A regional hospital group is renewing its examination rooms and buys by open tender. It needs a ceiling-mounted twin robotic X-ray system. One motor-driven arm moves the X-ray source, another moves the detector, and a lifting table carries the patient. It takes radiographs, fluoroscopy and cone-beam scans of people who lie or stand.

Patients are frail and staff work close by. Nothing may press on a person unnoticed, and a power cut must not drop anything. Surfaces are wiped daily with disinfectant. The group's own technicians do the service, so wear parts must be changeable in the room with the ceiling structure in place. IEC 60601-1 applies. This is a premium product: image quality and uptime outweigh price.

Generator, control cabinet and console come separately. They supply 42 V for drives, battery-backed 24 V, and two high-voltage cables with IEC 60526 plugs. The detector panel is prescribed: 460 x 460 x 15 mm.

The maker assembles and machines in house, and has suppliers for sheet metal, castings, forgings, profiles, mouldings, composites, printed parts, springs, gears and electronics.

| Target or limit | Value |
|---|---|
| Yearly volume | 80 |
| Patient | 240 kg |
| Accessories on each arm | 5 kg |
| Room, clear | 6.5 x 6.0 m |
| Ceiling mounting plane, M10 fixings | 2,956 mm above floor |
| Source reach over the floor | at least 3,500 x 3,000 mm |
| Focal spot height | from 550 or lower to 2,000 mm or higher |
| Upright detector, centre height | at least 400 to 1,300 mm |
| Tabletop height | from 550 or lower to 800 mm or higher |
| Tabletop with nothing beneath | at least 1,700 mm |
| Sideways travel; turning | at least 250 mm/s; 15 deg/s |
| Detector jump during a scan | at most 0.3 mm |
| Total mass | at most 1,250 kg |

# The design

**Two arms over one patient**

Three demands shape this job. 240 kg lie on a top with nothing under it. A heavy detector hangs far out from its arm, and must not jump by more than 0.3 mm. The source has to reach from near the floor to above a standing person.

Both arms could share one bridge under the ceiling, but then they could never pass each other along it. I give each arm its own bridge on common rails. The price is that two bridges, 540 mm wide with a 65 mm buffer between them, come no closer than 605 mm between centres. The focal spot lies 395 mm from its column and the detector's centre 910 mm, so with both arms pointing the same way I would need 515 mm. The tube therefore swivels by 90 degrees for views through the table; the bridges then stand 910 mm apart.

Two rails would carry a 4 m bridge, with the carriage at times in the middle of a 3,220 mm span. A third rail halves the span and cuts the sag of the same beam to about an eighth. So there are three rails, 1,610 mm apart, held by 42 clamps with M10 screws.

Rails and beams are extruded 6063. Steel rollers would mark it, so they run on bonded strips of hard 301. Weight alone barely holds the detector's carriage down: about 127 kg x 0.211 m = 27 kg m against 33 kg x 0.70 m = 23 kg m from the detector, before its castings count. An eccentric counter-roller beside each load roller, set without play under the channel's roof, stops it rocking.

Each travel axis has a 400 W servo with a 20:1 gear and a 40 mm pinion on a rack: 1.27 N m x 20 x 0.9 / 0.02 m = 1,140 N. A bridge with everything on it weighs about 310 kg and needs 620 N at 2 m/s².

**A column that vanishes upward**

For the brief's 1,450 mm of height, two strokes of 725 mm need sections about 888 mm long. Closed, they hold the focal spot at about 1,900 mm, which is too low. Three strokes would do. I take four of 440 mm, which give 1,760 mm with 603 mm sections. The detector's sections are 750 mm long, so that their roller rows stand 285 mm apart and not 138, for the larger moment.

The five octagons measure 194, 168, 144, 120 and 96 mm across flats. A 24 mm step is twice a 4 mm wall, 6 mm of guide bar and 2 mm of air. The bars are hardened 100Cr6, and half the rollers are eccentric, to take out play.

Two 4 mm ropes run from a 150 mm drum to the innermost section. A screw spindle would need a stack of nested nuts in the same space. Two spring cartridges give 2 x 30 N m / 0.075 m = 800 N at the bottom and 550 N at the top, against about 700 N of head and column. The 750 W servo adds 2.39 N m x 80 x 0.88 / 0.075 m = 2,240 N. A brake on the drum shaft holds another 55 / 0.075 = 733 N without gears or motor.

**One joint, four times**

Both swivels and both tilts use one drive: a frameless motor, a 160:1 strain wave reducer and a brake, with a hollow middle for cables. Rated torque is 4.2 A x 0.35 N m/A x 160 x 0.7 = 165 N m. The hardest axis is the detector's tilt: about 33 kg with its accessory, x 9.81 x 0.44 m = 142 N m when its centre is level with the axis. The brake holds 2.5 x 160 = 400 N m. At the detector's swivel the overhang comes to roughly 400 N m with the castings; the reducer's crossed-roller bearing is rated 580. The swivel's motor, 78 mm across, stands inside the innermost section's 78.6 mm bore and so costs hardly any height.

The arms are sand-cast A356 with 6 mm walls. At 80 a year a pattern is affordable, and a casting gives closed, wipeable shapes with room for cables. It asks for 1.5 degrees of draft and for stock on machined faces, mostly 2.5 mm or more.

**A table with nothing under it**

A central pedestal would stand where the detector has to go, so the top is carried at one end. It is a 45 mm sandwich of bought carbon skins and spars round foam. Metal would shadow the image. I estimate 13 mm of sag at the tip under 240 kg.

The mast is a steel plate between two uprights, on size 25 roller rails. With the patient's middle about 1 m out and the top's own weight, each block takes about 13 kN sideways, and 17 kN with 144 kg on the very end, against 65 kN static. Screws alone should not carry that, so rails and blocks lie in milled grooves. Leaf chains double a 210 mm actuator stroke to 420 mm. The patient's 2.35 kN and about 1.4 kN of top and steel stay below the 4.8 kN available.

**Nobody pressed unnoticed**

Contact strips and mats lie under the collimator, the detector and both arms; under a bare arm, only the drives' force limit would notice a person. At 200 mm/s a head needs 10 ms and then 6 m/s²: 2 + 3.3 = 5.3 mm, within a strip's 6 mm of overtravel. A mat gives only 2 mm, so both arms come down at 80 mm/s at most: 0.8 + 0.5 = 1.3 mm. Only a tilting head may come down at 200. The detector's far edge lies 0.72 m from its tilt's axis, so it tilts downward at 16 deg/s at most: 0.28 x 0.72 = 0.2 m/s. Round the heads' sides I use proximity foils, because soft edges thick enough for 300 mm/s would bury grips and knobs. Near the patient, sideways speed is held to 100 mm/s.

**Making, building, service**

Profiles suit rails, beams, columns and cable towers. Brackets and hoods are laser-cut and bent, the large curved covers are vacuum-formed ABS, and small odd shapes are printed and painted. The raw edges of sheet covers would cut a hand that wipes them, so they are rounded before painting. The tube covers and kick bars are moulded; at 80 pairs a year the tube covers' tools weigh heavily.

Low-voltage cables run through side-lying chains in a ceiling tray, then chains at the bridges, then 46 mm hoses beside the columns. High-voltage cables keep their potted plugs and are laid in from the side, through 16 mm notches and split glands.

Joint drives are built and tried on the bench. Each column is nested and set, then goes into its half-built carriage, which is closed and rolled into its bridge. The table is built first, on its anchored base; overhead, rails go up before bridges, arms, heads and cables. For service, a joint drive leaves as one unit. A lift rope is changed with the column in place, right out and with its head propped: its pin is drawn through a plugged 20 mm hole.

**Against the brief**

- Volume: the processes suit 80 a year; not costed.
- Patient, 240 kg: to be tested; lift and blocks carry it by calculation.
- Accessories, 5 kg: met, 142 of 165 N m on the worst axis.
- Room: met; the arms sweep about 5.7 x 5.2 m.
- Ceiling plane: met, the rails' tops lie at 2,956 mm.
- M10 fixings: met, for the rails and for the cable tray. The tray hangs on seven M10 screws in 11 mm holes, as M8 screws in 9 mm holes would not suit the ceiling.
- Source reach: met, 4,010 x 3,458 mm, with the other bridge out of the way.
- Focal spot: met, about 420 to 2,180 mm with the beam down.
- Upright detector: met, about 300 to 1,485 mm.
- Tabletop height: met, 500 to 920 mm.
- Free top: met, 1,915 mm.
- Speeds: met away from the patient, 300 mm/s sideways, but held to 100 close by, which misses 250; 30 deg/s, and 20 at the detector's tilt, or 16 where that brings the detector down. Close by, turning misses 15 deg/s: with their far points 0.57 and 1.21 m from the columns, 100 mm/s leaves the tube's swivel about 10 deg/s and the detector's 5. Will these speeds close by do for the group?
- Detector jump: to be tested.
- Scans, lying and standing: not shown yet; both arms' paths round the patient, clear of table and columns, must be worked out and tried.
- Image quality and uptime: to be tested, with the life of ropes and springs.
- Mass: met on an estimate of 1,100 kg; to be weighed.
- Supplies, plugs and panel: met as prescribed, with 42 and 24 V, IEC 60526 receptacles and 460 x 460 x 15 mm.
- Power cut: met for the arms, every drive has a brake. With accessories a lift leaves at most about 750 - 550 = 200 N to a brake of 733, and the detector's tilt 142 N m to one of 400. The table actuator's brake must hold about 2 x 3.75 + 0.4 = 7.9 kN; its maker must confirm that.
- Nothing pressing unnoticed: missed under the tabletop, under the detector and the collimator where their strips leave gaps, and beside columns, towers and arms until the enabling switch below is agreed; the rest is to be tested. Where foils, strips and mats end, only the drives' force limit notices. The detector's two strips are 240 mm long and lie 502 mm apart, so a foot fits between them; its underside needs more of them. The collimator's two lie 190 mm apart and leave such a gap too; it needs more along its front and rear edges, clear of the beam and the accessories. The tabletop needs 10 mm contact strips along its lower edges, worked by air, as wires in them would shadow the image. Their way round the step at its head end, the places of their air switches and the detector's room must be worked out: with the detector 10 mm below the top, a strip would touch it.
- Service in the room: missed for the small ropes and rollers inside the columns, and open for the spring cartridges and drum brakes, whose inner parts are pressed or glued onto the drum's shaft. A way to change these in the room, with the column taken down if need be, must be worked out and tried. For joint drives and lift ropes it is laid out, and to be tested.
- IEC 60601-1 and disinfectant: to be tested.

Weak spots remain. Columns, towers and arms carry no foils, so away from the patient's place a bystander who steps in their way is guarded only by the drives' force limit and the stop buttons. Automatic moves must therefore run only while someone who sees the whole room holds an enabling switch, to be agreed for the separate console. The foils' 120 mm range must be proved on the first machine. The table's blocks have only 0.06 mm of room in their grooves, and the column's hole plugs need a trial fit. A few end holes of the long racks may need easing.

To the hospital group: the model that follows doesn't yet hold the tabletop's contact strips and the detector's and the collimator's further ones, or a way to change the columns' small ropes and rollers and the drums' springs and brakes. All of these must be in it before release, because people's safety and your own service depend on them. The enabling switch on the separate console needs your word before release too.

design.py (build123d, millimetres) builds the pieces and their assembly, and ends with product, the parts list, where each made piece names the folder of its shop programs. Its other words: bodies: what moves as one, the first standing still; joins: how the copies of a body hold; joints: a tree, each at 0 in the pose drawn; couples: gears, screws, belts and cables; cables: drawn only; order: each copy with the way it comes from, and how far; show: about six seconds of the product at work; stands: false if it is held, hung or bolted down; mounted: what a wall, door or bench holds; limbs: a latch, tab or flap that bends as part of its piece; carries: the load of its use; yearly: how many are made in a year; spec: the ratings, loads, sizes and flows of such a product; drives: what moves each axis; tools: tool points with their payload; tolerances: datums, sizes and fits that matter, by piece. Part 1 of 8:

FILE: design.py
"""Twin robotic X-ray system: two five-axis telescopic arms on a ceiling gantry, and a lifting table."""

import math
from bisect import bisect
from collections import defaultdict
from contextlib import contextmanager
from functools import cache
from itertools import accumulate

from build123d import *


# ---------------------------------------------------------------- sizes

# Metric screws: pitch, clearance hole, head diameters (ISO 4762, ISO 10642, ISO 7380) and key
PITCH = {3: 0.5, 4: 0.7, 5: 0.8, 6: 1, 8: 1.25, 10: 1.5, 12: 1.75}
CLEARANCE = {3: 3.4, 4: 4.5, 5: 5.5, 6: 6.6, 8: 9, 10: 11, 12: 13.5}
COARSE = {5: 5.8, 6: 7}  # ISO 273 coarse, for rows of screws that are metres long
CAP_HEAD = {3: 5.5, 4: 7, 5: 8.5, 6: 10, 8: 13, 10: 16, 12: 18}
SUNK_HEAD = 2.24  # times the thread's diameter
BUTTON_HEAD = {3: 5.7, 4: 7.6, 5: 9.5, 6: 10.5}
HEX_KEY = {3: 2.5, 4: 3, 5: 4, 6: 5, 8: 6, 10: 8, 12: 10}
PRESS = 0.05  # interference of a pressed hub
SEAT = 0.02  # interference of a bearing's outer ring
BEARING_CLEARANCE = "C4"  # ISO 5753: every ball bearing is pressed by both rings, which would use up a normal clearance
BOND = 0.06  # play of a bonded seat
LEAD_IN = 0.5
CLINCH = {4: (5.4, 7.9, 2)}  # self-clinching nuts: hole, body, height
DOWEL_D, DOWEL_LENGTH = 5, 16
DOWEL_PLAY, DOWEL_FLOAT = 0.04, 0.5  # the first dowel of a pair lies in a slot that points at the second: its play across, and its room each way along
# Screws, studs and switches go in with medium thread locker, except where they hold a cover.

# Ceiling rails; their frame lies under the middle of the rail, with the roller channel open toward +x
RAIL_PITCH, RAIL_LENGTH, RAIL_Y, RAIL_Z = 1610, 3950, -235, 2872
RAIL_WIDTH, RAIL_HEIGHT, RAIL_FLANGE, RAIL_WEB_X = 80, 84, 14, 16
# The guide groove lies well aside of the running lip: a roller's 1.9 kN stress the lip's root with 25 MPa, and 3.2 kN in a stop with 41, a fifth of what breaks it
RAIL_GROOVE_X, RAIL_ROOT_R, TRUCK_ROLLER_D = -16, 3, 47
RAIL_SLOT = (67, 77)  # the clamps' toes reach into it
RAIL_PORTS = [(6, 25), (6, 59)]
CLAMP_PITCH, CLAMP_COUNT, CLAMP_FIRST, CLAMP_LENGTH, CLAMP_X, CLAMP_Z = 620, 7, -2160, 80, 55, 69
CLAMP_HEEL, CLAMP_RELIEF = 5, 0.5  # a clamp stands on its heel, so that its screw draws its toe against the rail
CAP_T, END_PLATE_T = 8, 3
END_PLATE_X, END_PLATE_Z, END_PLATE_RETURN = (-135, 115), (-7, 76), 55
BUFFER, BUMPER_D = (20, 44, 65), 32
ROLLER_D, ROLLER_W, ROLLER_COLLAR, ROLLER_PLAY = 50, 18, 6, 0.5
GUIDE_D, GUIDE_COLLAR, GUIDE_NECK, GROOVE_W, GROOVE_DEPTH = 22, 12, 20, 28, 13
# Guide rollers work in pairs, each on a liner of its own and 1.7 mm off the other; the eccentric one is set from below by up to 0.75 each way, and locked by its nut
GLUE_LINE, GUIDE_PLAY, ECCENTRIC_HOLE, THIN_NUT = 0.1, 0.05, 10.2, 5
# Beside each load roller of a truck or carriage an eccentric counter-roller is set without play under a second track in the channel's roof, so that the overhung arm cannot rock them
COUNTER_INSET = 45
TRACK_T, TRACK_W, LINER_W = 2, 18, 12  # all rollers run on bonded steel strips: tracks carry, liners guide
RACK, RACK_LINE, PINION_D, MESH_GAP = 20, 18, 40, 0.05  # stock rack 20 x 20, module 2, its pitch line 18 from its back; it and the pinion of 20 teeth are drawn to their pitch lines
MESH_SET = 1  # slots in a travel servo's flange let it slide so far each way, to set the backlash
RAIL_RACK_LENGTH, RAIL_RACK_BACK, RACK_SCREWS = 3790, 66, 7  # a rack's end trips the limit switch 25 mm before the buffer
RACK_HOLE_ZONE = 0.7  # the position that the holes for a rack hold in rail and beam, from the middle one

# Cable tray and energy chains
TRAY_X, TRAY_Z, TRAY_FLOOR, TRAY_HEIGHT, TRAY_LIP, TRAY_T = -2120, 2868, 130, 88, 32, 6
CHAIN_DEPTH, CHAIN_WIDTH, CHAIN_WALL, CHAIN_PITCH = 52, 56, 3, 45
SLEEVE_LENGTH, SLEEVE_SIDE, SLEEVE_SCREW = 40, 33, 40
CEILING_CHAIN_X, CEILING_CHAIN_R = -2074, 130
# A ceiling chain lies on its side between two kerbs: its fixed run on the tray's floor, its moving run on a ledge, and its bend across both
KERB, LEDGE_W, TRAY_ARM_W, TRAY_ARM_ROOT, CHAIN_PLAY, CLIP_LEG = (4, 8), 66, 30, 70, 0.2, 8
CEILING_CHAIN = {"tube": (-400, -1230), "detector": (-75, 1290)}  # y of the fixed end and of the bend
FEED_Y, FEED_Z, FEED_D, GENERATOR_Y = -210, 38, 45, -320  # the generator's cables drop from the ceiling into the open tray
BRIDGE_CHAIN_R, BRIDGE_CHAIN_Z, DUCT_END, CHAIN_TAIL = 117.5, 70, -100, 890
CHAIN_END_LENGTH, CHAIN_END_CHEEK, CHAIN_END_BAR, CHAIN_END_GRIP = 50, 6, 8, 14  # the bracket at a chain's moving end
BRIDGE_CHAIN = {"tube": (880, 65), "detector": (805, -90)}  # x of the bend and of the moving end; the run between them outlasts half the carriage's stroke

# Bridges; their frame lies in the middle, level with the beams' undersides, with the guide beam toward -y
BRIDGE_Y = {"tube": -30, "detector": 590}
HAND = {"tube": 1, "detector": -1}  # the detector's bridge and carriage are the tube's, turned half round
BRIDGE_Z, BRIDGE_LENGTH, BRIDGE_PLATE_T = 2755, 4000, 10
BEAM_IN, BEAM_OUT, BEAM_HEIGHT, BEAM_FLANGE, BEAM_WEB_Y, GROOVE_Y = 200, 270, 100, 25, 224, 220
BEAM_PORTS = [(257, 28), (257, 72)]
BEAM_RACK_X = (-1885, 1385)
LOW_HEAD = (9, 1.5)  # the heads of that rack's screws: they can shift on the beam's face, and stand lower than the strikers
TRUCK_T, TRUCK_X, TRUCK_HEIGHT, TRUCK_ROLLER_Y, TRUCK_GUIDE_Y, TRUCK_ECCENTRIC_Y, TRUCK_SCREW_X = 6, 44, 80, 250, 250, 175, 25
DRIVE_T, DRIVE_X, DRIVE_END, DRIVE_HALF, DRIVE_COVER_X, DRIVE_COVER_HEIGHT, DRIVE_HOLE_D = 5, -86, -400, 125, -180, 92, 20
SWITCH_OFFSET, SWITCH_LENGTH, SWITCH_GAP = 48, 50, 1.5
STRIKER_LENGTH, STRIKER_Z = 45, (2, 23)  # a steel plate at each end of the carriage's way covers its switch 23 mm before the buffer
GAP_SWITCH, GAP_SWITCH_X = (36, 24, 14), 150  # it looks at the other bridge
SHEET = 2  # hoods, troughs and pedestal covers

# Servo gearmotors: square, length, pilot, bolt circle, thread, shaft, key
TRAVEL_SERVO = (60, 225, 50, 70, 5, 14, 5)
LIFT_SERVO = (80, 255, 70, 100, 6, 20, 6)
TRAVEL_RATING = (1100, 2200, 300)  # N rated and peak, mm/s: 1.27 N m x 20 x 0.9 on the pinion, 3000 rpm
LIFT_RATING = (2200, 2400, 290)  # 2.39 N m x 80 x 0.88 on the drum; the driver limits the peak, for the ropes' and the axle's sake
SERVO_SHAFT, SERVO_PLUG, SERVO_FLANGE, HUB_LENGTH, HUB_WALL = 45, 10, 14, 10, 8.5

# Carriages; their frame lies on the column's axis, on top of the deck
COLUMN_X, DECK_Z = {"tube": -65, "detector": -80}, 2653
DECK_X, DECK_HALF, DECK_T, DECK_CORNER = (-305, 425), 262, 8, 40
CARRIAGE_MID, CARRIAGE_HALF, CARRIAGE_ROLLER_X, CARRIAGE_GUIDE_X = 80, 320, 290, 250
SIDE_IN, SIDE_T, SIDE_HEIGHT = 181, 15, 190
BULKHEAD_T, BULKHEAD_HEIGHT = 10, 135
GUIDE_BLOCK, GUIDE_PAIR = (50, 36, 20), 26
CARRIAGE_SERVO_X, DECK_HOLE_D = -170, (60, 24)
DRUM_X, DRUM_Z, DRUM_D, DRUM_HALF, ROPE_D, LEAD_ROPE_D = 215, 89, 150, 36, 4, 2
# A rope's swaged nipple lies in a pocket of the tread, behind a slot that only the rope passes, under a screw that is reached from above; 3.4 turns stay on at the lowest position
DRUM_FLANGE, DRUM_RIB, NIPPLE, NIPPLE_Z, NIPPLE_DEPTH, ROPE_SLOT = 3, 2, (8, 6), 27.5, 14, (5, 13.5)
MODULE, WHEEL_TEETH, PINION_TEETH, WHEEL_Y, GEAR_WIDTH, BACKLASH = 2, 100, 25, 158, 20, 0.1
MOTOR_PLATE_Y, MOTOR_PLATE_T, MOTOR_PLATE_HALF, MOTOR_PILOT_PLAY = 133, 10, 48, 0.04
# Two spring cartridges work between 8.3 and 12 turns: they pull 550 N at the top and 800 N at the bottom, against about 700 N of head and column
SPRING_D, SPRING_WIDTH, SPRING_PCD = 160, 80, 130
SPRING_PLATE_Y, SPRING_PLATE_HALF = (118, 128), 73  # it carries the second cartridge and the drum's brake
DRUM_BRAKE_D, DRUM_BRAKE_WIDTH, DRUM_BRAKE_HUB, DRUM_BRAKE_SEAT = 146, 28, 44, 17
KEY_W, KEY_H, KEY_SEAT, KEYWAY = 8, 7, 4, {5: 2.3, 6: 2.8, 8: 3.3}  # DIN 6885
SHEAVE_D, SHEAVE_W, SHEAVE_Z, SHEAVE_GROOVE, AXLE_D, AXLE_COLLAR, AXLE_SEAT = 70, 28, 157, 10, 20, 25, 5  # the ropes leave the drum within 2.5 degrees
HOOD_Y, HOOD_RETURN, HOOD_HEIGHT, PANEL_HALF = 234, 110, 92, 235
BOWL_WALL, BOWL_BAND, BOWL_DEPTH, BOWL_STEP, BOWL_FLAT_X, BOWL_FLAT_Y, FORM_DRAFT = 3, 83, 168, 22, (-265, 135), 140, 2
BOWL_SEAM_X, BOWL_SEAM, BOWL_RING, BOWL_RING_AT, RING_GROOVE = -87, 1, 150, 145, (2, 0.8)  # the round lid is a groove in the cover
STAY_X, STAY_SCREW_X, STAY_SCREW_Z, STAY_TOE = (-228, -143), (-220, -168), 30, (-265, 37)
HOSE_D, HOSE_HOLE, COLLAR_HEIGHT = 46, 50, 22
GLAND_D, GLAND_HEIGHT, GLAND_THREAD, GLAND_BORE, GLAND_SEAT = 56, 14, 10, 42, 2  # M50 x 1.5; its claws lie in the hose's corrugations
LAY_IN, SLIT = 16, 0.4  # the high-voltage cables keep their plugs: they are laid in through notches so wide, and glands, nuts, grommet and hose close round them
# Two spring retractors on a boom keep the tube's hose up behind the carriage, and pay out once the head has used up the slack
BOOM, BOOM_X, BOOM_Y, BOOM_SCREW_X = (30, 4), (-685, -246), 240, (-290, -258)
RETRACTOR, RETRACTOR_X, RETRACTOR_Z, SADDLE, SADDLE_Z = (76, 26), (-650, -405), 52, (58, 30), -33
TROUGH_END, TROUGH_SIDE, TROUGH_FLANGE = {"tube": 630, "detector": 420}, 48, (5, 135)
BOARD, BOARD_HOLES, BOARD_T, SPACER = (70, 100), (30, 45), 1.6, 8
BOARD_PLUGS, PLUG_HEIGHT = [(0, 36), (-14, 11), (-14, -11), (-14, -33), (20, -2), (29, -2), (-14, 24), (13, -2)], 10  # supply, three outlets, two for sensors, stop buttons, collision sensors

# Columns; each section's frame lies at its lower end
SECTIONS = ("outer", "second", "third", "fourth", "inner")
SECTION_FLATS = (194, 168, 144, 120, 96)
SECTION_WALL = (5, 4, 4, 4, 4)
SECTION_STAGGER, STAGE_STROKE, COLUMN_TOP = 4, 440, 2765
SECTION_LENGTH = {"tube": 603, "detector": 750}  # the detector's overlap further, for twice the moment
STAGE_OUT = {"tube": 118, "detector": 355}
PAD, PAD_HALF, STOP_PAD, RIB, RIB_Y = 4, 20, 1.5, 5, 29  # thicker wall under threads
BAR_W, BAR_T, BAR_BED, BAR_ENDS, BAR_SCREWS = 12, 7, 1, (4, 8), 4  # each lies in a groove, which takes the rollers' push
COLUMN_ROLLER_D, COLUMN_ROLLER_W, LOWER_ROLLER_Z, UPPER_ROLLER_DROP = 16, 6, 456, 9  # one of each pair is eccentric, and is set against the bar without play
# In the built column each eccentric is run behind a plugged hole in the next section, and set there: the lower rows at 262 mm of a stage's stroke, the upper at 400 (tube) and 407
KEY_HOLE_D, KEY_HOLE_Z, PLUG_HEAD = 12, {"tube": [190], "detector": [190, 330]}, (1.5, 0.5)
STOP, STOP_SCREW_PITCH, STOP_LOW_Z = (6, 20, 30), 16, 35  # steel blocks on the walls, which meet with their ends; their screws work in shear and get 2.5 N m
PULLEY_D, PULLEY_Z, SYNC_ROPE_D, SYNC_LOW_Z, SYNC_HIGH_DROP = 32, 19, 1.5, 120, 33
ROPE_OFFSET, TERMINAL = 6, (6, 10, 24)  # a pulley stands askew, so that its rope falls on each side of the wall
PULLEY_W, PULLEY_FOOT = 4, (4, (2, 9), -21)
# Each rope's eye has a pin of its own, with a sunk head and a screwed washer; with the column right out and the head propped, it is seen and drawn through a plugged hole
ROPE_PIN_D, ROPE_PIN_DROPS, ROPE_PIN_HEAD, PIN_WASHER, PIN_HOLE_D = 16, (28, 58), 19, (6.4, 18, 1.6), 20
INNER_BORE, FOOT_T, FOOT_PCD, FOOT_DOWEL_D, FOOT_SLOT_DEPTH, FOOT_COUNTERBORE = 78.6, 12, 91, 4, 9, (10.5, 6.5)

# Joint drive; its frame lies on the output face, with z toward the motor
REDUCER_D, REDUCER_BODY, REDUCER_HEIGHT, REDUCER_FLANGE, REDUCER_PCD, REDUCER_RATIO = 142, 112, 46, 12, 128, 160
OUTPUT_D, OUTPUT_PILOT, OUTPUT_PCD, FLEXSPLINE_D = 96, 3, 72, 82
FLANGE_Z, MOTOR_CASE_D, MOTOR_CASE_END = 60, 78, 107
STATOR_D, STATOR_Z, ROTOR_D, ROTOR_BORE, ROTOR_Z = 69, (62, 95), 41, 30, (67, 90)
ROTOR_SHAFT_D, ROTOR_SHAFT_BORE, ROTOR_SHAFT_Z, ROTOR_BEARING_Z = 25, 18, (28, 126), (52, 96)
SHIELD_D, SHIELD_Z, SHIELD_SINK, BRAKE_D, BRAKE_HEIGHT, STACK_PCD = 70, 96, 0.2, 64, 13, 54
CABLE_TUBE_D, CABLE_TUBE_BORE, CABLE_TUBE_SEAT, CABLE_TUBE_Z = 17, 14, 16, (14, 138)
DRIVER_D, DRIVER_BORE, DRIVER_PLUG = 70, 19, (26, 0)
BRIDGE_CHIP, BRIDGE_CHIP_AT, HEAT_SINK, HEAT_SINK_AT = (11, 15.9, 3.5), (-17.5, 14), (20, 22), (-18.5, 15)
GENERATOR_Z, GENERATOR_BORE, GENERATOR_FLAT, BRAKE_HUB_D = (30, 44), 24, 11, 34
ENCODER_D, ENCODER_Z = (36, 26), ((122.5, 126.5), (131, 137))  # the motor's code ring and the output's
END_FLOAT = 0.2  # behind the rear bearing
BEARING_6805, BEARING_6005, BEARING_6004 = (25, 37, 7, 28.8), (25, 47, 12, 32), (20, 42, 12, 27)

# Arms; their frame lies on the column's axis, on the swivel's output face, with the head toward -y
ARM_TOP, CUP_D, CAST_WALL, CAST_DRAFT, STOCK = 56, 147, 6, 1.5, 2.5
TOWER_Y, TOWER_SIZE, COVER_WALL = 170, (100, 104), 3
TOWER_HEIGHT = {"tube": 300, "detector": 395}
TUBE_ARM_HALF, TUBE_ARM_Y, TUBE_ARM_BOTTOM, UPRIGHT_R, BELLY_T = 88, (-220, 236), -14, 80, 1.5
TILT_Y, TILT_Z, FOCUS_Y = -272, 148, -395
ARM_HOOD_Y, ARM_HOOD_R = (-266, -109), 86
COLLIMATOR_CABLE, COLLIMATOR_HOLE_D, SCREEN_CABLE = (70, -340), 10, (40, 206)
TUBE_PLATE = (210, 15, 124)
TUBE_R, TUBE_END_R, TUBE_RING_X, TUBE_PAD_Y, PORT_D = 82, 58, 92, -499, 70
HORN_Y, HORN_Z, HORN_D, RECEPTACLE, HV_PLUG_HEIGHT = -455, (60, 194), 58, (40, 32, 130), 34  # IEC 60526 receptacle: mouth, floor and depth
TUBE_COVER_X, TUBE_COVER_Y, TUBE_COVER_HALF, TUBE_HOSE_X, MOULD_DRAFT = 227, (-497, -276), 99, 168, 1
FAN, FAN_X, VENT_D, EARTH_X = (60, 15, 50), 160, 8, -195  # air enters by the right cover and leaves by the left
COLLIMATOR_HALF, COLLIMATOR_Y, COLLIMATOR_Z, KNOB_X, KNOB_Z = 100, (-525, -277), (-118, 28), 50, -42
COLLIMATOR_CORNER, KNOB_D, COLLIMATOR_KEY_D, LAMP_D, DIMPLE_D = 12, 34, 16, 5, 14
CONSOLE_HALF, CONSOLE_Y, CONSOLE_Z, NECK_HALF, SCREEN = 85, (-566, -538), (53, 260), 62, (152, 194)
CONSOLE_CORNER, CONSOLE_EDGE = 10, 6
HANDLE_D, HANDLE_WALL, HANDLE_X, HANDLE_Y, HANDLE_Z, HANDLE_BEND, HANDLE_TAIL = 22, 3, 205, -520, (-120, 102), 45, 110
STRIP = (10, 240, 10)  # contact strips under the collimator and the detector: they trip after 2 mm and give 6 more
TOWER_STOP_AT, TOWER_RELEASE_Y, RELEASE_DEPTH = (185, 175), 148, 25
SENSOR = (76, 26)  # the handle hangs on it, and leads the arm when it is touched
WRIST_Z, WRIST_R, SEAM_Y, SPIGOT_D, SPIGOT_LENGTH = -37, 92, -255, 164, 27
BARREL_Y, CHEEK_X, BARREL_Z, BARREL_PARTING = -505, (52, 104), (5, 155), 66
BRACKET_TOP, BRACKET_PLATE, BRACKET_X, BRACKET_Z = 108, 12, (20, 330), (8, 102)
HATCH_D, HATCH_PCD, HATCH_Z, HATCH_LUG_D, HATCH_LUG_ROOT = 124, 110, -148, 12, 3  # its rim is as thin as the cast wall, with a lug for each screw
# Contact mats lie under all that can come down on a foot; they trip after 1 mm and give 2 more
MAT_T, MAT_LEAD_D, HATCH_MAT_D = 4, 4.5, 98
ARM_MAT_Y = (-200, 231)  # under the tube's arm, from behind the belly plate's front screw
BELLY_MATS = {"Wrist mat": (0, 55, (-230, -70), -135), "Heel mat": (0, 55, (70, 190), -139), "Forearm mat": (15, 50, (-402, -260), -128)}  # middle, half width, from and to, height at the lead
CHEEK_MAT, BARREL_MAT = ((-140, -60), (-48, -2)), ((-165, -35), (12, 150))  # degrees round the tilt's axis, and mm along it
GRIP_FEET, GRIP_X = [(-140, -4), (20, -84)], 84
# Rows along y: y, x from, x to, z from, z to, fullness above and below the parting
WRIST_ROWS = [(-262, -92, 92, -129, 55, 2), (-200, -92, 92, -129, 55, 2), (-110, -96, 96, -137, 54, (2.7, 2.3)), (0, -99, 99, -145, 54, (3.4, 2.6)),
              (100, -97, 97, -141, 54, (3.4, 2.6)), (170, -92, 92, -130, 54, (3.4, 2.5)), (262, -86, 86, -116, 52, (3.4, 2.4))]
FOREARM_ROWS = [(-500, 10, 100, -105, 31, 2.8), (-450, -30, 101, -112, 38, 2.7), (-390, -70, 100, -121, 47, 2.4), (-330, -88, 96, -127, 53, 2.1),
                (-290, -92, 92, -129, 55, 2), (-248, -92, 92, -129, 55, 2)]

# Detector; its frame lies under the middle of the housing
DETECTOR_Y, DETECTOR, DETECTOR_CORNER, DETECTOR_PLATE_T, FACE_T = -910, (530, 550, 112), 14, 8, 2
FOIL_T, WINDOW_HALF = 1, 225  # the face lies on a solid foil that measures its load and is no switch: a patient may lean on it
PANEL, PANEL_Z, CHAMBER_Z, GRID_Z = 460, (50, 65), (74, 80), (88, 96)  # ISO 4090 cassette
# The grid slides in until its latch hooks 1.5 mm behind the shell; a thumb on the pad (8 N) and fingers under the handle draw it out
LATCH_W, LATCH_T, LATCH_ROOT, LATCH_PAD, LATCH_RISE, LATCH_RAMP, LATCH_ROOM, LATCH_PLAY = 40, 2.5, (-237, -224), (-288, -277), 2, 9, 4, 0.3
LATCH_ANGLE, GRID_OUT = 4, 520
GRID_SWITCH, GRID_SWITCH_X = (28, 12, 13), 60  # it reports whether the grid is in
GRIP_SWITCH_Y, GRIP_LENGTH, GRIP_BUTTON_Y, KEY_PAD_X, SWITCH_Z = 170, 124, 247, 215, 32
GRIP_WIDTH, GRIP_BUTTON_D, KEY_PAD, SWITCH_CORNER, GRID_FLANGE = 28, 14, (52, 22), 8, (15, 2)
SHELL_SEAM_Z, SHELL_SEAM, FINGER_HALF, FINGER_Z, FINGER_DEPTH = 52, (0.5, 0.3), 60, (63, 83), 14  # the sides' joint is engraved

# Side guard: proximity foils lie round the sides and upright corners of both heads, inside the tube's plastic covers, and on console, collimator and detector in their colour
GUARD_T, GUARD_PLAY, GUARD_LEAD_D, GUARD_SCREW_ROOM = 0.5, 1, 2, 10
COVER_FOIL_HALF, COVER_FOIL_X, COVER_FOIL_HOLE = 60, (55, 195), 92  # it begins at these places on the front and the rear wall, and is open where the tube's end bears
COVER_FOIL_LEAD_Y, CONSOLE_FOIL_LEAD_Y, DETECTOR_FOIL_LEAD_Z = -325, -551, 20
GUARD_UNIT, GUARD_PEG, GUARD_PEG_X, GUARD_THREAD, GUARD_SOCKET, GUARD_SOCKET_PITCH = (60, 26, 16), (4.1, 2.5), 15, 14, (6, 8, 3), 8
GUARD_UNIT_DROP, GUARD_UNIT_X = 46, 130  # under the right tube cover's air inlet, and beside the detector's board

# Table; its frame lies on the floor under the pedestal, and its sizes are those of the lowest position
TABLE_X, TABLE_LOW, TABLE_STROKE, TABLE_RISE = 1205, 500, 420, 245
BASE_HALF, BASE_T, PLINTH_HALF, PLINTH_Z, PLINTH_CAP_T, KICK_LENGTH = (355, 202), 20, (377, 222), (4, 62), 8, 163
MAST_T, MAST_HALF, MAST_Z, MAST_EAR, MAST_RAIL_X = 25, 210, (28, 432), (302, 388, 413), 185
PROFILE_RAIL, BLOCK, GUIDE_HEIGHT, BLOCK_SCREWS, PROFILE_PITCH = (23, 22), (48, 91, 65), 36, 35, 60  # size 25 with rollers
# Rails and blocks lie in milled grooves, which take the patient's moment: 13 kN across each block under 240 kg lying, 17 kN under 144 kg on the very end
GUIDE_BED, BED_PLAY = 2.5, 0.06
UPRIGHT_T, UPRIGHT_HALF, UPRIGHT_REACH, UPRIGHT_HEIGHT = 12, 272, 135, 400
BLOCK_BED_Z = 200  # the blocks' beds start here, and are milled after welding
TAB_X, TAB_WIDTH, TAB_DEPTH, TAB_PLAY, TAB_SLOT = 110, 50, 10, 0.3, 15  # an upright's tabs lie against the inner side of their slots for welding
KICK_SWITCH_X, KICK_SWITCH_Z, TAPE, PUSHER_X = (25, 300), 50, (12, 3), 45
LIFT_CHAIN_X, CHAIN_ROLLER_D, CHAIN_ROLLER_Z, ACTUATOR_TOP = 224, 48, 335, 365
ACTUATOR_FOOT, PISTON_LENGTH, INLET_D = 90, 30, 30
COVER_ARM, MAST_STOP_Y, MAST_STOP_T = (30, 330, 10), (-10, 40), 8  # the head plate lands on the stops, and the top blocks rise against them
PEDESTAL = {"lower": (330, 180, 20, 405), "middle": (335, 185, 120, 425), "upper": (340, 190, 145, 440)}  # half length, half width, from, to
PEDESTAL_CORNER, PEDESTAL_FLANGE = 25, 40
HEAD_Z, HEAD_T = 440, 15
# The top is a carbon sandwich: under 240 kg it sinks 7 mm at the detector's far edge and 13 mm at its end, and it absorbs as much as 1.4 mm of aluminium
TOP_X, TOP_HALF, TOP_SKIN, NOSE_X, SPAR_W = (-2320, 350), 350, 2, (-1905, -1843, -1765), 30
TONGUE_HALF, TONGUE_T = 270, 6
TONGUE_ROOT, ROOT_X, INSERT_W = -1565, -335, 40
HULL_Z, HULL_HALF, HULL_LEFT, HULL_RIGHT = (315, 420, 493), (226, 356.5, 359), (-368, -394, -405), (400, 478, 486)  # bottom, crease, rim
STOP_BUTTON = (-338, 441)  # between the hull's crease and the tabletop's underside
CRADLE_X, CRADLE_R, CRADLE_HALF, ROLL_D, ROLL_LENGTH = 436, 82, 330, 84, 500
LID_T, LID_CORNER, LID_Z = 4, (415, 260), HULL_Z[2] + 0.1  # on a film of glue


# ---------------------------------------------------------------- ways to draw

WAYS = {"+x": (1, 0, 0), "-x": (-1, 0, 0), "+y": (0, 1, 0), "-y": (0, -1, 0), "+z": (0, 0, 1), "-z": (0, 0, -1)}
CUT, KEEP = Mode.SUBTRACT, Mode.INTERSECT


def both(size, middle=0):
    return (middle - size, middle + size)


def grid(first, second):
    return [(a, b) for a in first for b in second]


def ring(count, diameter, start=0):
    turns = [math.radians(start + 360 * k / count) for k in range(count)]
    return [(diameter / 2 * math.cos(t), diameter / 2 * math.sin(t)) for t in turns]


def spread(count, first, last):
    return [first + (last - first) * k / (count - 1) for k in range(count)]


def lean(height, degrees):
    return height * math.tan(math.radians(degrees))


def spots(way, level, points):
    """Places on the plane at that level, given by the two other coordinates; their z points out along way."""
    k = "xyz".index(way[1])
    return [Location(Plane((*p[:k], level, *p[k:]), (0, 1, 0) if k == 0 else (1, 0, 0), WAYS[way])) for p in points]


def facing(axis, level, points):
    """The same places on the two faces that look away from each other."""
    return spots("-" + axis, -level, points) + spots("+" + axis, level, points)


def around(angles, radius, points):
    """Places on faces round the z axis, looking outward, each given sideways and up."""
    return [Rot(0, 0, a) * at for a in angles for at in spots("+x", radius, points)]


def deeper(places, depth):
    return [at * Pos(0, 0, -depth) for at in places]


def seen_from(frame, places):
    return [frame.inverse() * at for at in places]


def rounded_path(points, closed):
    """Lines through the points; a point (a, b, radius) is rounded."""
    flat, ends = [Vector(p[0], p[1]) for p in points], []
    for k, p in enumerate(points):
        here = flat[k]
        if len(p) < 3 or not p[2]:
            ends.append((here, None, here))
            continue
        back, on = (flat[k - 1] - here).normalized(), (flat[(k + 1) % len(flat)] - here).normalized()
        half = math.radians(back.get_angle(on)) / 2
        reach = p[2] / math.tan(half)
        ends.append((here + back * reach, here + (back + on).normalized() * (p[2] / math.sin(half) - p[2]), here + on * reach))
    edges = []
    for k, (start, middle, end) in enumerate(ends):
        if middle is not None:
            edges.append(Edge.make_three_point_arc(start, middle, end))
        following = ends[(k + 1) % len(ends)][0]
        if (closed or k < len(ends) - 1) and (following - end).length > 1e-6:
            edges.append(Edge.make_line(end, following))
    return Wire(edges)


def outline(points, *voids):
    face = Face(rounded_path(points, True), [v if isinstance(v, Wire) else rounded_path(v, True) for v in voids])
    return face if face.normal_at().Z > 0 else -face


def circle(centre, diameter):
    return Wire.make_circle(diameter / 2, Plane((*centre, 0)))


def frame_of(first, second, radius=0):
    """The corners of a rectangle."""
    return [(first[0], second[0], radius), (first[1], second[0], radius), (first[1], second[1], radius), (first[0], second[1], radius)]


def mirrored(half):
    """An outline from its half on the plus side of the first coordinate."""
    return [*half, *[(-p[0], *p[1:]) for p in reversed(half)]]


def octagon(flats, radius=0):
    return [(*p, radius) for p in ring(8, flats / math.cos(math.pi / 8), 22.5)]


def shifted(points, by):
    """The path moved to its left; rounded corners keep their centres."""
    flat, out = [Vector(p[0], p[1]) for p in points], []
    ways = [(b - a).normalized() for a, b in zip(flat, flat[1:])]
    for k, p in enumerate(points):
        a, b = ways[max(k - 1, 0)], ways[min(k, len(ways) - 1)]
        normal = Vector(-a.Y - b.Y, a.X + b.X) / (1 + a.dot(b))
        radius = p[2] - by * math.copysign(1, a.cross(b).Z) if len(p) > 2 and p[2] else 0
        out.append((p[0] + normal.X * by, p[1] + normal.Y * by, radius))
    return out


def strip(points, thickness, radius):
    """The section of a bent sheet that lies to the left of the path, with that inside radius at each corner."""
    flat = [Vector(*p) for p in points]
    turns = [(b - a).cross(c - b).Z for a, b, c in zip(flat, flat[1:], flat[2:])]
    path = [points[0], *[(*p, radius + thickness * (turn > 0)) for p, turn in zip(points[1:], turns)], points[-1]]
    return outline(path + shifted(path, thickness)[::-1])


def prism(axis, span, section, mode=Mode.ADD, taper=0):
    """Extrudes a section, given in the two other coordinates, from one end of span to the other."""
    face = section if isinstance(section, Face) else outline(section)
    plane = {"x": Plane.YZ.offset(span[0]), "y": Plane.XZ.offset(-span[0]), "z": Plane.XY.offset(span[0])}[axis]
    way, face = Vector(WAYS["+" + axis]) * math.copysign(1, span[1] - span[0]), plane * face
    return extrude(face if face.normal_at().dot(way) > 0 else -face, abs(span[1] - span[0]), taper=taper, mode=mode)


def block(x, y, z, radius=0, mode=Mode.ADD):
    return prism("z", z, frame_of(x, y, radius), mode)


def turned(profile, mode=Mode.ADD, at=Location()):
    """Revolves a profile of (radius, z) about the z axis of at."""
    return revolve(at * (Plane.XZ * outline(profile)), Axis(Plane(at).origin, Plane(at).z_dir), mode=mode)


def sleeve(bore, diameter, z, edge=0):
    """The profile of a plain ring, with chamfers on the outside."""
    outside = [(diameter / 2 - edge, z[0]), (diameter / 2, z[0] + edge), (diameter / 2, z[1] - edge), (diameter / 2 - edge, z[1])]
    return [(bore / 2, z[0]), *(outside if edge else outside[1:3]), (bore / 2, z[1])]


def posts(places, diameter, height):
    with Locations(*places):
        Cylinder(diameter / 2, height, align=(Align.CENTER, Align.CENTER, Align.MIN))


def holes(places, diameter, depth, above=0):
    """Holes into the face; above clears what stands proud of it."""
    with Locations(*deeper(places, -above)):
        Cylinder(diameter / 2, depth + above, align=(Align.CENTER, Align.CENTER, Align.MAX), mode=CUT)


def clear(places, thread, depth, above=0):
    holes(places, CLEARANCE[thread], depth, above)


def tapped(places, thread, depth, above=0):
    """Blind threads, drilled three pitches deeper."""
    holes(places, thread, depth, above)
    holes(places, round(thread - PITCH[thread] + 0.001, 1), depth + 3 * PITCH[thread])


def sunk(places, thread, depth, above=0):
    """Clearance holes, countersunk for ISO 10642."""
    clear(places, thread, depth)
    head, hole = SUNK_HEAD * thread / 2, CLEARANCE[thread] / 2
    with Locations(*deeper(places, head - hole)):
        Cone(hole, head + above, head - hole + above, align=(Align.CENTER, Align.CENTER, Align.MIN), mode=CUT)


def dowel_slots(points, diameter):
    """Slots along x, which leave the distance between two dowels free."""
    with BuildSketch() as slots:
        with Locations(*points):
            SlotCenterToCenter(2 * DOWEL_FLOAT, diameter + DOWEL_PLAY)
    return slots.sketch


def threads(places, thread, depth, male=False):
    """The threads of a bought unit."""
    return [{"male": male, "d": thread, "pitch": PITCH[thread], "from": tuple(at.position), "to": tuple(end.position)} for at, end in zip(places, deeper(places, depth))]

def gear(teeth):
    """Involute teeth of 20 degrees, one of them on +x; each flank is an arc through three of its points."""
    pitch, pressure = MODULE * teeth / 2, math.radians(20)
    base, root, tip = pitch * math.cos(pressure), pitch - 1.25 * MODULE, pitch + MODULE

    def flank(radius, side, turn):
        angle = math.acos(min(base / radius, 1))
        half = (math.pi * MODULE / 2 - BACKLASH) / (2 * pitch) + math.tan(pressure) - pressure - math.tan(angle) + angle
        return Vector(radius * math.cos(turn + side * half), radius * math.sin(turn + side * half))

    edges, step = [], 2 * math.pi / teeth
    for turn in (step * k for k in range(teeth)):
        up, down = ([flank(r, side, turn) for r in (root, pitch, tip)] for side in (-1, 1))
        edges += [Edge.make_three_point_arc(*up), Edge.make_line(up[2], down[2]), Edge.make_three_point_arc(*down[::-1]), Edge.make_line(down[0], flank(root, -1, turn + step))]
    return Face(Wire(edges))


def section(x, y0, y1, z0, z1, n, mid, slope, side):
    """The outline across X at x: y0 to y1 wide at height mid, z0 to z1 high. n: 2 an ellipse, 3 full, 6 nearly square; (above, below) if they differ. Both halves lean in from mid by slope, the draft."""
    y, half, edges = (y0 + y1) / 2, (y1 - y0) / 2, []
    for high, power in zip((z1 - mid, z0 - mid), n if isinstance(n, tuple) else (n, n)):
        if abs(high) < 1e-6:
            edges.append(Edge.make_line((x, y1, mid), (x, y0, mid)))
            continue
        lean = min(slope * abs(high), 0.6 * half)
        turns = [k * math.pi / 400 for k in range(401)]
        rise = [abs(math.sin(t)) ** (2 / power) if 0 < k < 400 else 0 for k, t in enumerate(turns)]
        fine = [Vector(x, y + (half - lean * r) * math.copysign(abs(math.cos(t)) ** (2 / power), math.cos(t)), mid + high * r) for t, r in zip(turns, rise)]
        run = [0, *accumulate((b - a).length for a, b in zip(fine, fine[1:]))]
        spots = [(bisect(run, s := run[-1] * k / 12) - 1, s) for k in range(1, 12)]
        points = [fine[0], *(fine[i] + (fine[i + 1] - fine[i]) * ((s - run[i]) / (run[i + 1] - run[i])) for i, s in spots), fine[-1]]
        ways = [Vector(0, -lean, way * high).normalized() * (run[-1] / 12) for way in (1, -1)]
        edges.append(Edge.make_spline(points, ways, parameters=list(range(13)), scale=False))
    return Wire([edges[side < 0], Edge.make_line((x, y0, mid), (x, y1, mid))] if side else edges)


def rounded(s, depth, how):
    """Rows that close the end s over depth: a "dome", a barrel about "y" or "z" (which narrows at its tip, for draft), or "flat" with an edge of that radius."""
    x, y0, y1, z0, z1, n, mid = s
    y, out = (y0 + y1) / 2, []
    for f in (0.12, 0.2, 0.3, 0.4, 0.5, 0.6, 0.7, 0.8, 0.87, 0.93, 0.97, 0.99, 1):
        fy, fz = {"dome": (f, f), "y": (1, f), "z": (f, 1 - (1 - f) ** 4 * 1.3), "flat": (1, 1)}[how]
        edge = abs(depth) * (1 - f) * (how == "flat")
        out.append((x + depth * (1 - math.sqrt(1 - f * f)), y + (y0 - y) * fy + edge, y + (y1 - y) * fy - edge, mid + (z0 - mid) * fz + edge, mid + (z1 - mid) * fz - edge, n, mid))
    return out


def even(rows):
    """Rows at even steps, on curves that pass through the given ones and never overshoot them: a loft through uneven sections bulges."""
    flat = [(*r[:5], *(r[5] if isinstance(r[5], tuple) else (r[5], r[5])), r[6]) for r in rows]
    steps = [math.hypot(b[0] - a[0], max(abs(v - u) for u, v in zip(a[1:5], b[1:5]))) for a, b in zip(flat, flat[1:])]
    rates = [[(v - u) / h for u, v in zip(a, b)] for a, b, h in zip(flat, flat[1:], steps)]
    slopes = [rates[0], *([2 * p * q / (p + q) if p * q > 0 else 0 for p, q in zip(a, b)] for a, b in zip(rates, rates[1:])), rates[-1]]
    out, count = [], min(max(round(sum(steps) / 15), 20), 40)
    for i in range(count):
        s, k = i * sum(steps) / (count - 1), 0
        while k < len(steps) - 1 and s > steps[k]:
            s, k = s - steps[k], k + 1
        t, h = s / steps[k], steps[k]
        r = [(1 + 2 * t) * (1 - t) ** 2 * a + t * (1 - t) ** 2 * h * p + t * t * (3 - 2 * t) * b + t * t * (t - 1) * h * q for a, b, p, q in zip(flat[k], flat[k + 1], slopes[k], slopes[k + 1])]
        out.append((*r[:5], (r[5], r[6]), r[7]))
    return out


def laid(rows, wall, start, end, past):
    rows = [(*r[:5], r[5] if len(r) > 5 else 2.5, r[6] if len(r) > 6 else (r[3] + r[4]) / 2) for r in rows]
    if wall:
        slope = lambda k, i: (rows[min(k + 1, len(rows) - 1)][i] - rows[max(k - 1, 0)][i]) / (rows[min(k + 1, len(rows) - 1)][0] - rows[max(k - 1, 0)][0])
        rows = [(r[0], *(r[i] + wall * math.hypot(1, slope(k, i)) * (1 if i % 2 else -1) for i in range(1, 5)), *r[5:]) for k, r in enumerate(rows)]
    for way, how in ((1, start), (-1, end)):
        first, rest = (rows[0], rows[1:]) if way > 0 else (rows[-1], rows[-2::-1])
        first = (first[0] + way * (wall if how else -past * bool(wall)), *first[1:])
        rows = ((rounded(first, way * max(how[0] - wall, 1), how[1]) if how else [first]) + rest)[::way]
    return even(rows)


def body(rows, wall=0.0, start=None, end=None, side=0, past=1.0, draft=1.5, at=Plane.XY):
    """A smooth solid along X through rows (x, y0, y1, z0, z1, n, mid); n and mid may be left off; mid = z0 (a flat bottom) is for solid bodies with square or dome ends only.
    start, end: (depth, "dome", "y", "z" or "flat") closes that end inside the first or last x, round or with an edge radius, and the next row lies further in than depth; None cuts it square and leaves it open.
    With wall: the room inside, which runs past an open end. side: 1 or -1 gives only what lies above or below mid; a room then reaches 1 past it, so that a half shell is the one less the other. at: where X, Y and Z lie."""
    rows = [(*r[:6], r[6] - side * bool(wall)) for r in laid(rows, wall, start, end, past)]
    near = [(rows[max(k - 1, 0)], rows[min(k + 1, len(rows) - 1)]) for k in range(len(rows))]
    steep = [min(math.hypot(1, max(abs(b[1] - a[1]), abs(b[2] - a[2])) / (b[0] - a[0])), 4) for a, b in near]
    return Solid.make_loft([at * section(*r, math.tan(math.radians(draft)) * s, side) for r, s in zip(rows, steep)])


def along_y(rows, wall=0.0, **ends):
    """A cast body along y, parted level with the wrist's axis."""
    return body([(y, -x1, -x0, z0, z1, n, WRIST_Z) for y, x0, x1, z0, z1, n in rows], wall, draft=CAST_DRAFT, at=Plane((0, 0, 0), (0, 1, 0), (0, 0, 1)), **ends)


# ---------------------------------------------------------------- places: where the screws' heads bear, and where units sit

RAIL_END, RAIL_SIDE = RAIL_LENGTH / 2, RAIL_WIDTH / 2
RAIL_ROLLER = (TRUCK_X - ROLLER_COLLAR - ROLLER_W / 2, RAIL_FLANGE + TRUCK_ROLLER_D / 2)
RAIL_CHANNEL_TOP = RAIL_FLANGE + TRUCK_ROLLER_D + ROLLER_PLAY
LINER_OFFSET = (GROOVE_W - TRACK_T) / 2 - GLUE_LINE
GUIDE_SHIFT = LINER_OFFSET - TRACK_T / 2 - GUIDE_D / 2 - GUIDE_PLAY
COUNTER_DROP = GUIDE_D / 2 + GUIDE_PLAY  # from a channel's roof to its counter-rollers' axes
MESH = RACK_LINE + PINION_D / 2 + MESH_GAP  # from a rack's back to its pinion's axis
CAP_SCREWS, END_PLATE_SCREWS = (facing("y", RAIL_END + thickness, RAIL_PORTS) for thickness in (CAP_T, END_PLATE_T))
RAIL_BUFFER_SCREWS = facing("y", RAIL_END + CAP_T, [RAIL_ROLLER])
CLAMP_SCREW = spots("-z", CLAMP_Z, [(CLAMP_X, 0)])
RAIL_RACK_SCREWS = spots("-x", -RAIL_SIDE - RACK + 6.5, grid(spread(RACK_SCREWS, 60 - RAIL_RACK_LENGTH / 2, RAIL_RACK_LENGTH / 2 - 60), [RAIL_RACK_BACK - 8]))
TRAY = Pos(TRAY_X, RAIL_Y, TRAY_Z)
TRAY_SCREWS = spots("-z", TRAY_HEIGHT - TRAY_T, grid([-TRAY_LIP / 2 - 2], spread(CLAMP_COUNT, 80 - RAIL_END, RAIL_END - 80)))
FEED = spots("-x", 0, [(FEED_Y - RAIL_Y, FEED_Z)])[0]
FEED_SCREWS = [FEED * at for at in spots("+z", 6, grid(both(50), [0]))]
TRAY_RUNS = (CEILING_CHAIN_X - TRAY_X, CEILING_CHAIN_X + 2 * CEILING_CHAIN_R - TRAY_X)
TRAY_KERB, LEDGE_KERB = TRAY_RUNS[0] - CHAIN_DEPTH / 2 - CHAIN_PLAY, TRAY_RUNS[1] + CHAIN_DEPTH / 2 + CHAIN_PLAY
LEDGE_X = (LEDGE_KERB + KERB[0] - LEDGE_W, LEDGE_KERB + KERB[0])
TRAY_ARMS = [Pos(0, at.position.Y, 0) for at in TRAY_SCREWS]
TRAY_ARM_SCREWS, LEDGE_SCREWS = (spots("+z", TRAY_T, grid(xs, [0])) for xs in ((TRAY_ARM_ROOT + 12, TRAY_FLOOR - 12), both(16, TRAY_RUNS[1])))
TRAY_EARTH = spots("+z", TRAY_T, [(TRAY_FLOOR - 25, FEED_Y - RAIL_Y)])
SLEEVE_SCREWS = spots("+z", 4 - SLEEVE_SIDE, grid(both(10), [-SLEEVE_SCREW]))
CHAIN_FLOOR = -CHAIN_WIDTH / 2 - CHAIN_PLAY
CEILING_CHAIN_Z = TRAY_Z + TRAY_T - CHAIN_FLOOR
CEILING_SLEEVE_SCREWS = spots("+z", CHAIN_FLOOR + 4, grid(both(10), [-SLEEVE_SCREW - 2]))
CLIP_SIDE = CHAIN_DEPTH / 2 + 0.1 + CLIP_LEG
CLIP_THREADS = spots("-y", -CLIP_SIDE, grid(both(14), [4]))
CEILING_SLEEVE = {arm: Location(Plane((CEILING_CHAIN_X, fixed - HAND[arm] * SLEEVE_LENGTH / 2, CEILING_CHAIN_Z), (0, 1, 0), (0, 0, 1))) for arm, (fixed, _) in CEILING_CHAIN.items()}

BEAM_END, BEAM_MID = BRIDGE_LENGTH / 2 - BRIDGE_PLATE_T, (BEAM_IN + BEAM_OUT) / 2
BEAM_ROLLER = (SIDE_IN + SIDE_T + ROLLER_COLLAR + ROLLER_W / 2, BEAM_FLANGE + ROLLER_D / 2)
BEAM_TRACK = BEAM_FLANGE + ROLLER_D + ROLLER_PLAY
BRIDGE = {arm: Pos(0, y, BRIDGE_Z) * Rot(0, 0, 90 - 90 * HAND[arm]) for arm, y in BRIDGE_Y.items()}
BRIDGE_PLATE_SCREWS = spots("+x", BRIDGE_LENGTH / 2, mirrored(BEAM_PORTS))
BRIDGE_BUFFER_SCREWS = spots("+x", BRIDGE_LENGTH / 2, mirrored([BEAM_ROLLER]))
TRUCK_SCREWS = spots("+z", TRUCK_T, grid(both(TRUCK_SCREW_X), both(BEAM_MID)))
TRUCK_ROLLERS = spots("-x", TRUCK_X, grid(both(TRUCK_ROLLER_Y), [RAIL_Z - BRIDGE_Z - BEAM_HEIGHT + RAIL_ROLLER[1]]))
TRUCK_COUNTERS = spots("-x", TRUCK_X, grid(both(TRUCK_ROLLER_Y - COUNTER_INSET), [RAIL_Z - BRIDGE_Z - BEAM_HEIGHT + RAIL_CHANNEL_TOP - COUNTER_DROP]))
TRUCK_GUIDES = spots("+z", TRUCK_T, grid([RAIL_GROOVE_X + GUIDE_SHIFT], both(TRUCK_GUIDE_Y)))
TRUCK_ECCENTRICS = spots("+z", TRUCK_T, grid([RAIL_GROOVE_X - GUIDE_SHIFT], both(TRUCK_ECCENTRIC_Y)))
BUMPER = spots("+y", BEAM_OUT, [(RAIL_PITCH, BEAM_HEIGHT / 2)])  # meets the other bridge
BEAM_RACK_Y = GROOVE_Y - GROOVE_W / 2
BEAM_RACK_SCREWS = spots("-y", BEAM_IN, grid(spread(RACK_SCREWS, BEAM_RACK_X[0] + 60, BEAM_RACK_X[1] - 60), [GROOVE_DEPTH / 2]))
STRIKERS = spots("-y", BEAM_IN, grid((BEAM_RACK_X[0] - STRIKER_LENGTH / 2, BEAM_RACK_X[1] + STRIKER_LENGTH / 2), [sum(STRIKER_Z) / 2]))
STRIKER_SCREWS = spots("+z", SHEET, grid(both(14), [5.5]))
GAP_SWITCHES = spots("+y", BEAM_OUT, grid(both(GAP_SWITCH_X), [BEAM_HEIGHT / 2]))
GAP_SWITCH_SCREWS = spots("+z", GAP_SWITCH[2], grid(both(12), [0]))
TRACK_X, TRACK_Y = both(TRACK_W / 2 + 0.1, RAIL_ROLLER[0]), both(TRACK_W / 2 + 0.1, BEAM_ROLLER[0])  # the tracks' beds
DRIVE_SERVO = spots("+x", DRIVE_X, [(0, RAIL_Z + RAIL_RACK_BACK - MESH - BRIDGE_Z - BEAM_HEIGHT)])[0]
DRIVE_SCREWS = spots("+z", DRIVE_T, grid((-125, -345), [0]))
DRIVE_COVER_SCREWS = spots("+z", DRIVE_T + SHEET, grid((DRIVE_END + 25, DRIVE_COVER_X - 25), both(DRIVE_HALF - 8)))
DRIVE_SWITCHES = spots("+x", -RAIL_SIDE - RACK - 2, grid(both(SWITCH_OFFSET), [RAIL_Z + RAIL_RACK_BACK - 11 - BRIDGE_Z - BEAM_HEIGHT]))
DRIVE_CABLE_HOLE = spots("-x", DRIVE_END - 1, [(0, DRIVE_SERVO.position.Z)])
DRIVE_EARTH = spots("+z", DRIVE_T, [(DRIVE_END + 40, 60)])
DRIVE = {arm: Pos(0, y - HAND[arm] * BEAM_MID, BRIDGE_Z + BEAM_HEIGHT) for arm, y in BRIDGE_Y.items()}
DRIVER_X = CEILING_CHAIN_X + 2 * CEILING_CHAIN_R
DRIVER_SCREWS = spots("+z", SHEET, grid((CLIP_SIDE + 16, CLIP_SIDE + 36), [0]))
CHEEK_SIDE, CHAIN_END_BACK = CHAIN_WIDTH / 2 + 0.1 + CHAIN_END_CHEEK, CHAIN_DEPTH / 2 + 0.1 + CHAIN_END_BAR
CHAIN_END_X = both(CHAIN_END_LENGTH / 2 - 10)
CHEEK_THREADS = facing("z", CHEEK_SIDE, grid(CHAIN_END_X, [-6]))
DRIVER_CHAIN_Z = CEILING_CHAIN_Z - BRIDGE_Z - BEAM_HEIGHT
DRIVER_CHAIN_END = Location(Plane((0, 0, DRIVER_CHAIN_Z), (0, 1, 0), (0, 0, 1)))
DUCT_LENGTH = BRIDGE_LENGTH / 2 + DUCT_END
DUCT_SCREWS = spots("-y", -BEAM_OUT - 3, grid(spread(4, 100 - DUCT_LENGTH / 2, DUCT_LENGTH / 2 - 100), [BRIDGE_CHAIN_Z - SLEEVE_SCREW]))
DUCT = {arm: Pos(hand * (DUCT_END - DUCT_LENGTH / 2), 0, 0) for arm, hand in HAND.items()}
BRIDGE_SLEEVE = {arm: Pos(hand * (DUCT_END + SLEEVE_LENGTH / 2), -BEAM_OUT - SLEEVE_SIDE, BRIDGE_CHAIN_Z) * Rot(90, 0, 0) for arm, hand in HAND.items()}

CARRIAGE = {arm: Pos(COLUMN_X[arm], y, DECK_Z) * Rot(0, 0, 90 - 90 * HAND[arm]) for arm, y in BRIDGE_Y.items()}
BEAM_Z, SIDE_OUT, SIDE_MID = BRIDGE_Z - DECK_Z, SIDE_IN + SIDE_T, SIDE_IN + SIDE_T / 2
CARRIAGE_ROLLERS = facing("y", SIDE_OUT, grid(both(CARRIAGE_ROLLER_X, CARRIAGE_MID), [BEAM_Z + BEAM_ROLLER[1]]))
CARRIAGE_COUNTERS = facing("y", SIDE_OUT, grid(both(CARRIAGE_ROLLER_X - COUNTER_INSET, CARRIAGE_MID), [BEAM_Z + BEAM_TRACK - COUNTER_DROP]))
GUIDE_BLOCKS = [Pos(x, -SIDE_OUT, BEAM_Z + 1 - GUIDE_COLLAR) for x in both(CARRIAGE_GUIDE_X, CARRIAGE_MID)]
GUIDE_ROLLER, GUIDE_ECCENTRIC = (spots("+z", 0, [(side * GUIDE_PAIR / 2, SIDE_OUT - GROOVE_Y - side * GUIDE_SHIFT)]) for side in both(1))
GUIDE_BLOCK_SCREWS = spots("+y", SIDE_T, grid(both(17), [-GUIDE_BLOCK[2] / 2]))
BULKHEAD_X = SECTION_FLATS[0] / 2
BULKHEAD_SCREWS = facing("y", SIDE_OUT, grid(both(BULKHEAD_X + BULKHEAD_T / 2), (25, 110)))
COLUMN_SCREWS = facing("x", BULKHEAD_X + BULKHEAD_T, grid(both(RIB_Y), (18, 56, 94)))
DECK_SCREWS = spots("-z", -DECK_T, grid(spread(4, *both(CARRIAGE_ROLLER_X, CARRIAGE_MID)), both(SIDE_MID)))
CARRIAGE_SERVO = spots("+y", SIDE_IN, [(CARRIAGE_SERVO_X, BEAM_Z + GROOVE_DEPTH - MESH)])[0]
CARRIAGE_SWITCHES = spots("+y", BEAM_IN - SHEET - SWITCH_GAP, grid(both(SWITCH_OFFSET, CARRIAGE_SERVO_X), [BEAM_Z + sum(STRIKER_Z) / 2]))
DRUM = spots("+y", 0, [(DRUM_X, DRUM_Z)])[0]
DRUM_TREAD = (DRUM_D - ROPE_D) / 2
ROPE_POCKETS = spots("+x", DRUM_TREAD, grid([0], both(NIPPLE_Z)))
PINION_X = DRUM_X + MODULE * (WHEEL_TEETH + PINION_TEETH) / 2
LIFT_MOTOR = spots("+y", MOTOR_PLATE_Y, [(PINION_X, DRUM_Z)])[0]
MOTOR_PLATE_SCREWS = spots("-z", -DECK_T, grid(spread(3, *both(34, PINION_X)), [MOTOR_PLATE_Y + MOTOR_PLATE_T / 2]))
DECK_DOWELS = spots("-z", -DECK_T, grid((-110, 300), [SIDE_MID]))
MOTOR_DOWELS = spots("-z", -DECK_T, grid(both(17, PINION_X), [MOTOR_PLATE_Y + MOTOR_PLATE_T / 2]))
DECK_SLOT_POINTS = [(pair[0].position.X, pair[0].position.Y) for pair in (DECK_DOWELS, MOTOR_DOWELS)]
SPRING_SCREWS = spots("-z", -SIDE_OUT, ring(4, SPRING_PCD, 45))
SPRING_END = SPRING_WIDTH - SIDE_IN
SECOND_SPRING = Pos(0, 0, SPRING_PLATE_Y[0] - SIDE_IN) * Rot(180, 0, 0)
SECOND_SPRING_SCREWS = spots("+z", SPRING_PLATE_Y[1], ring(4, SPRING_PCD, 45))
SPRING_PLATE_SCREWS = spots("-z", -DECK_T, grid(both(52, DRUM_X), [sum(SPRING_PLATE_Y) / 2]))
DRUM_BRAKE_Z = (SPRING_PLATE_Y[1], SPRING_PLATE_Y[1] + DRUM_BRAKE_WIDTH)
DRUM_BRAKE_SCREWS = spots("+z", DRUM_BRAKE_Z[0] + DRUM_BRAKE_SEAT, ring(4, SPRING_PCD))
DRUM_KEYS = [(-SIDE_IN + SPRING_WIDTH / 2, 50, 30), (0, 50, 30), (SPRING_PLATE_Y[0] - SPRING_WIDTH / 2, 50, 30), (sum(DRUM_BRAKE_Z) / 2, 20, 30),
             (WHEEL_Y + GEAR_WIDTH / 2 + 2, 20, 28)]  # middle, length, shaft
AXLE = spots("+y", 0, [(SHEAVE_D / 2, SHEAVE_Z)])[0]
AXLE_SCREWS = facing("z", SIDE_OUT, [(0, 0)])
LEAD_ROPE_Y = -(SECTION_FLATS[1] - SECTION_WALL[1] - PAD) / 2
WIRE_ENCODER_SCREWS = spots("+z", BULKHEAD_HEIGHT + 6, grid([-BULKHEAD_X - BULKHEAD_T / 2], (10, 70)))
WIRE_OUTLET = (-4, (SECTION_FLATS[4] + INNER_BORE) / 4)
BOARD_SCREWS = spots("+z", SPACER + BOARD_T, grid(both(BOARD_HOLES[0]), both(BOARD_HOLES[1])))
CARRIAGE_BOARD = spots("-z", -DECK_T, [(215, 0)])[0]
DECK_EARTH = spots("-z", -DECK_T, [(150, -60)])
DECK_CABLE_HOLES = spots("-z", -DECK_T, [(CARRIAGE_SERVO_X, -110), (PINION_X, -165)])
HOODS = [Pos(CARRIAGE_MID, 0, 0) * Rot(0, 0, turn) for turn in (0, 180)]
HOOD_SCREWS = spots("+x", CARRIAGE_HALF + SHEET, grid(both(SIDE_MID), (45, 125)))
PANEL_POINTS = grid(both(PANEL_HALF - 12), (22, 66))
PANEL_SCREWS = spots("-y", -HOOD_Y - 2 * SHEET, PANEL_POINTS)
HOOD_NUTS = spots("+y", -HOOD_Y, PANEL_POINTS[2:]) + spots("-y", HOOD_Y, PANEL_POINTS[2:])
TROUGH_SCREWS = spots("+z", SHEET, grid((TROUGH_FLANGE[0] + 20, TROUGH_FLANGE[1] - 20), [-DECK_HALF + 11]))
TROUGH_X = {arm: HAND[arm] * (end - COLUMN_X[arm]) for arm, (_, end) in BRIDGE_CHAIN.items()}
LOWER_RUN_Z = BEAM_Z + BRIDGE_CHAIN_Z - 2 * BRIDGE_CHAIN_R
TROUGH_Y = -BEAM_OUT - SLEEVE_SIDE
TROUGH_END_SCREWS = spots("-y", TROUGH_Y - CHEEK_SIDE - SHEET, [(CHAIN_END_LENGTH / 2 + x, LOWER_RUN_Z - 6) for x in CHAIN_END_X])
BOWL_RIM = BOWL_WALL + 0.4  # outside the deck
BOWL_SCREW_Z, STAY_Y = -DECK_T / 2 - 0.5, -DECK_HALF - BOWL_RIM
BOWL_SCREWS = facing("y", DECK_HALF + BOWL_RIM, grid((50, 320), [BOWL_SCREW_Z])) + spots("+y", DECK_HALF + BOWL_RIM, [(STAY_SCREW_X[0], BOWL_SCREW_Z)])
STAY_FEET, STAY_SCREWS = (spots("-y", STAY_Y - SHEET, grid(STAY_SCREW_X, [z])) for z in (BOWL_SCREW_Z, STAY_SCREW_Z))
STAY_GAP = -STAY_Y - HOOD_Y - SHEET
STAY_NUTS = seen_from(HOODS[1], spots("+y", -HOOD_Y, grid(STAY_SCREW_X, [STAY_SCREW_Z])))
BOWL_SLOPE = math.degrees(math.atan2(BOWL_DEPTH - BOWL_BAND, DECK_X[1] - BOWL_STEP - BOWL_FLAT_X[1]))
BOWL_RAMP = Pos(BOWL_FLAT_X[1], 0, -BOWL_DEPTH) * Rot(0, -BOWL_SLOPE, 0)
HOSE_OUTLETS = {"tube": Pos(DECK_X[0] - BOWL_RIM, -60, 0) * Rot(0, -FORM_DRAFT, 0) * spots("-x", 0, [(0, -43)])[0],
                "detector": BOWL_RAMP * spots("-z", 0, [(165, 0)])[0]}
TRUNK_INLET = Pos(70, -DECK_HALF - BOWL_RIM, 0) * Rot(FORM_DRAFT, 0, 0) * spots("-y", 0, [(0, -43)])[0]
BOWL_NOTCHES = {1: TRUNK_INLET.position, -1: HOSE_OUTLETS["tube"].position}
BOWL_NOTCH_DEPTH = 24
BOOM_PLACE = Pos(0, BOOM_Y, 0) * Rot(0, 0, 180)
BOOM_SCREWS = spots("+z", BOOM[1], grid(BOOM_SCREW_X, [BOOM_Y - BOOM[0] / 2 - BOOM[1] / 2]))
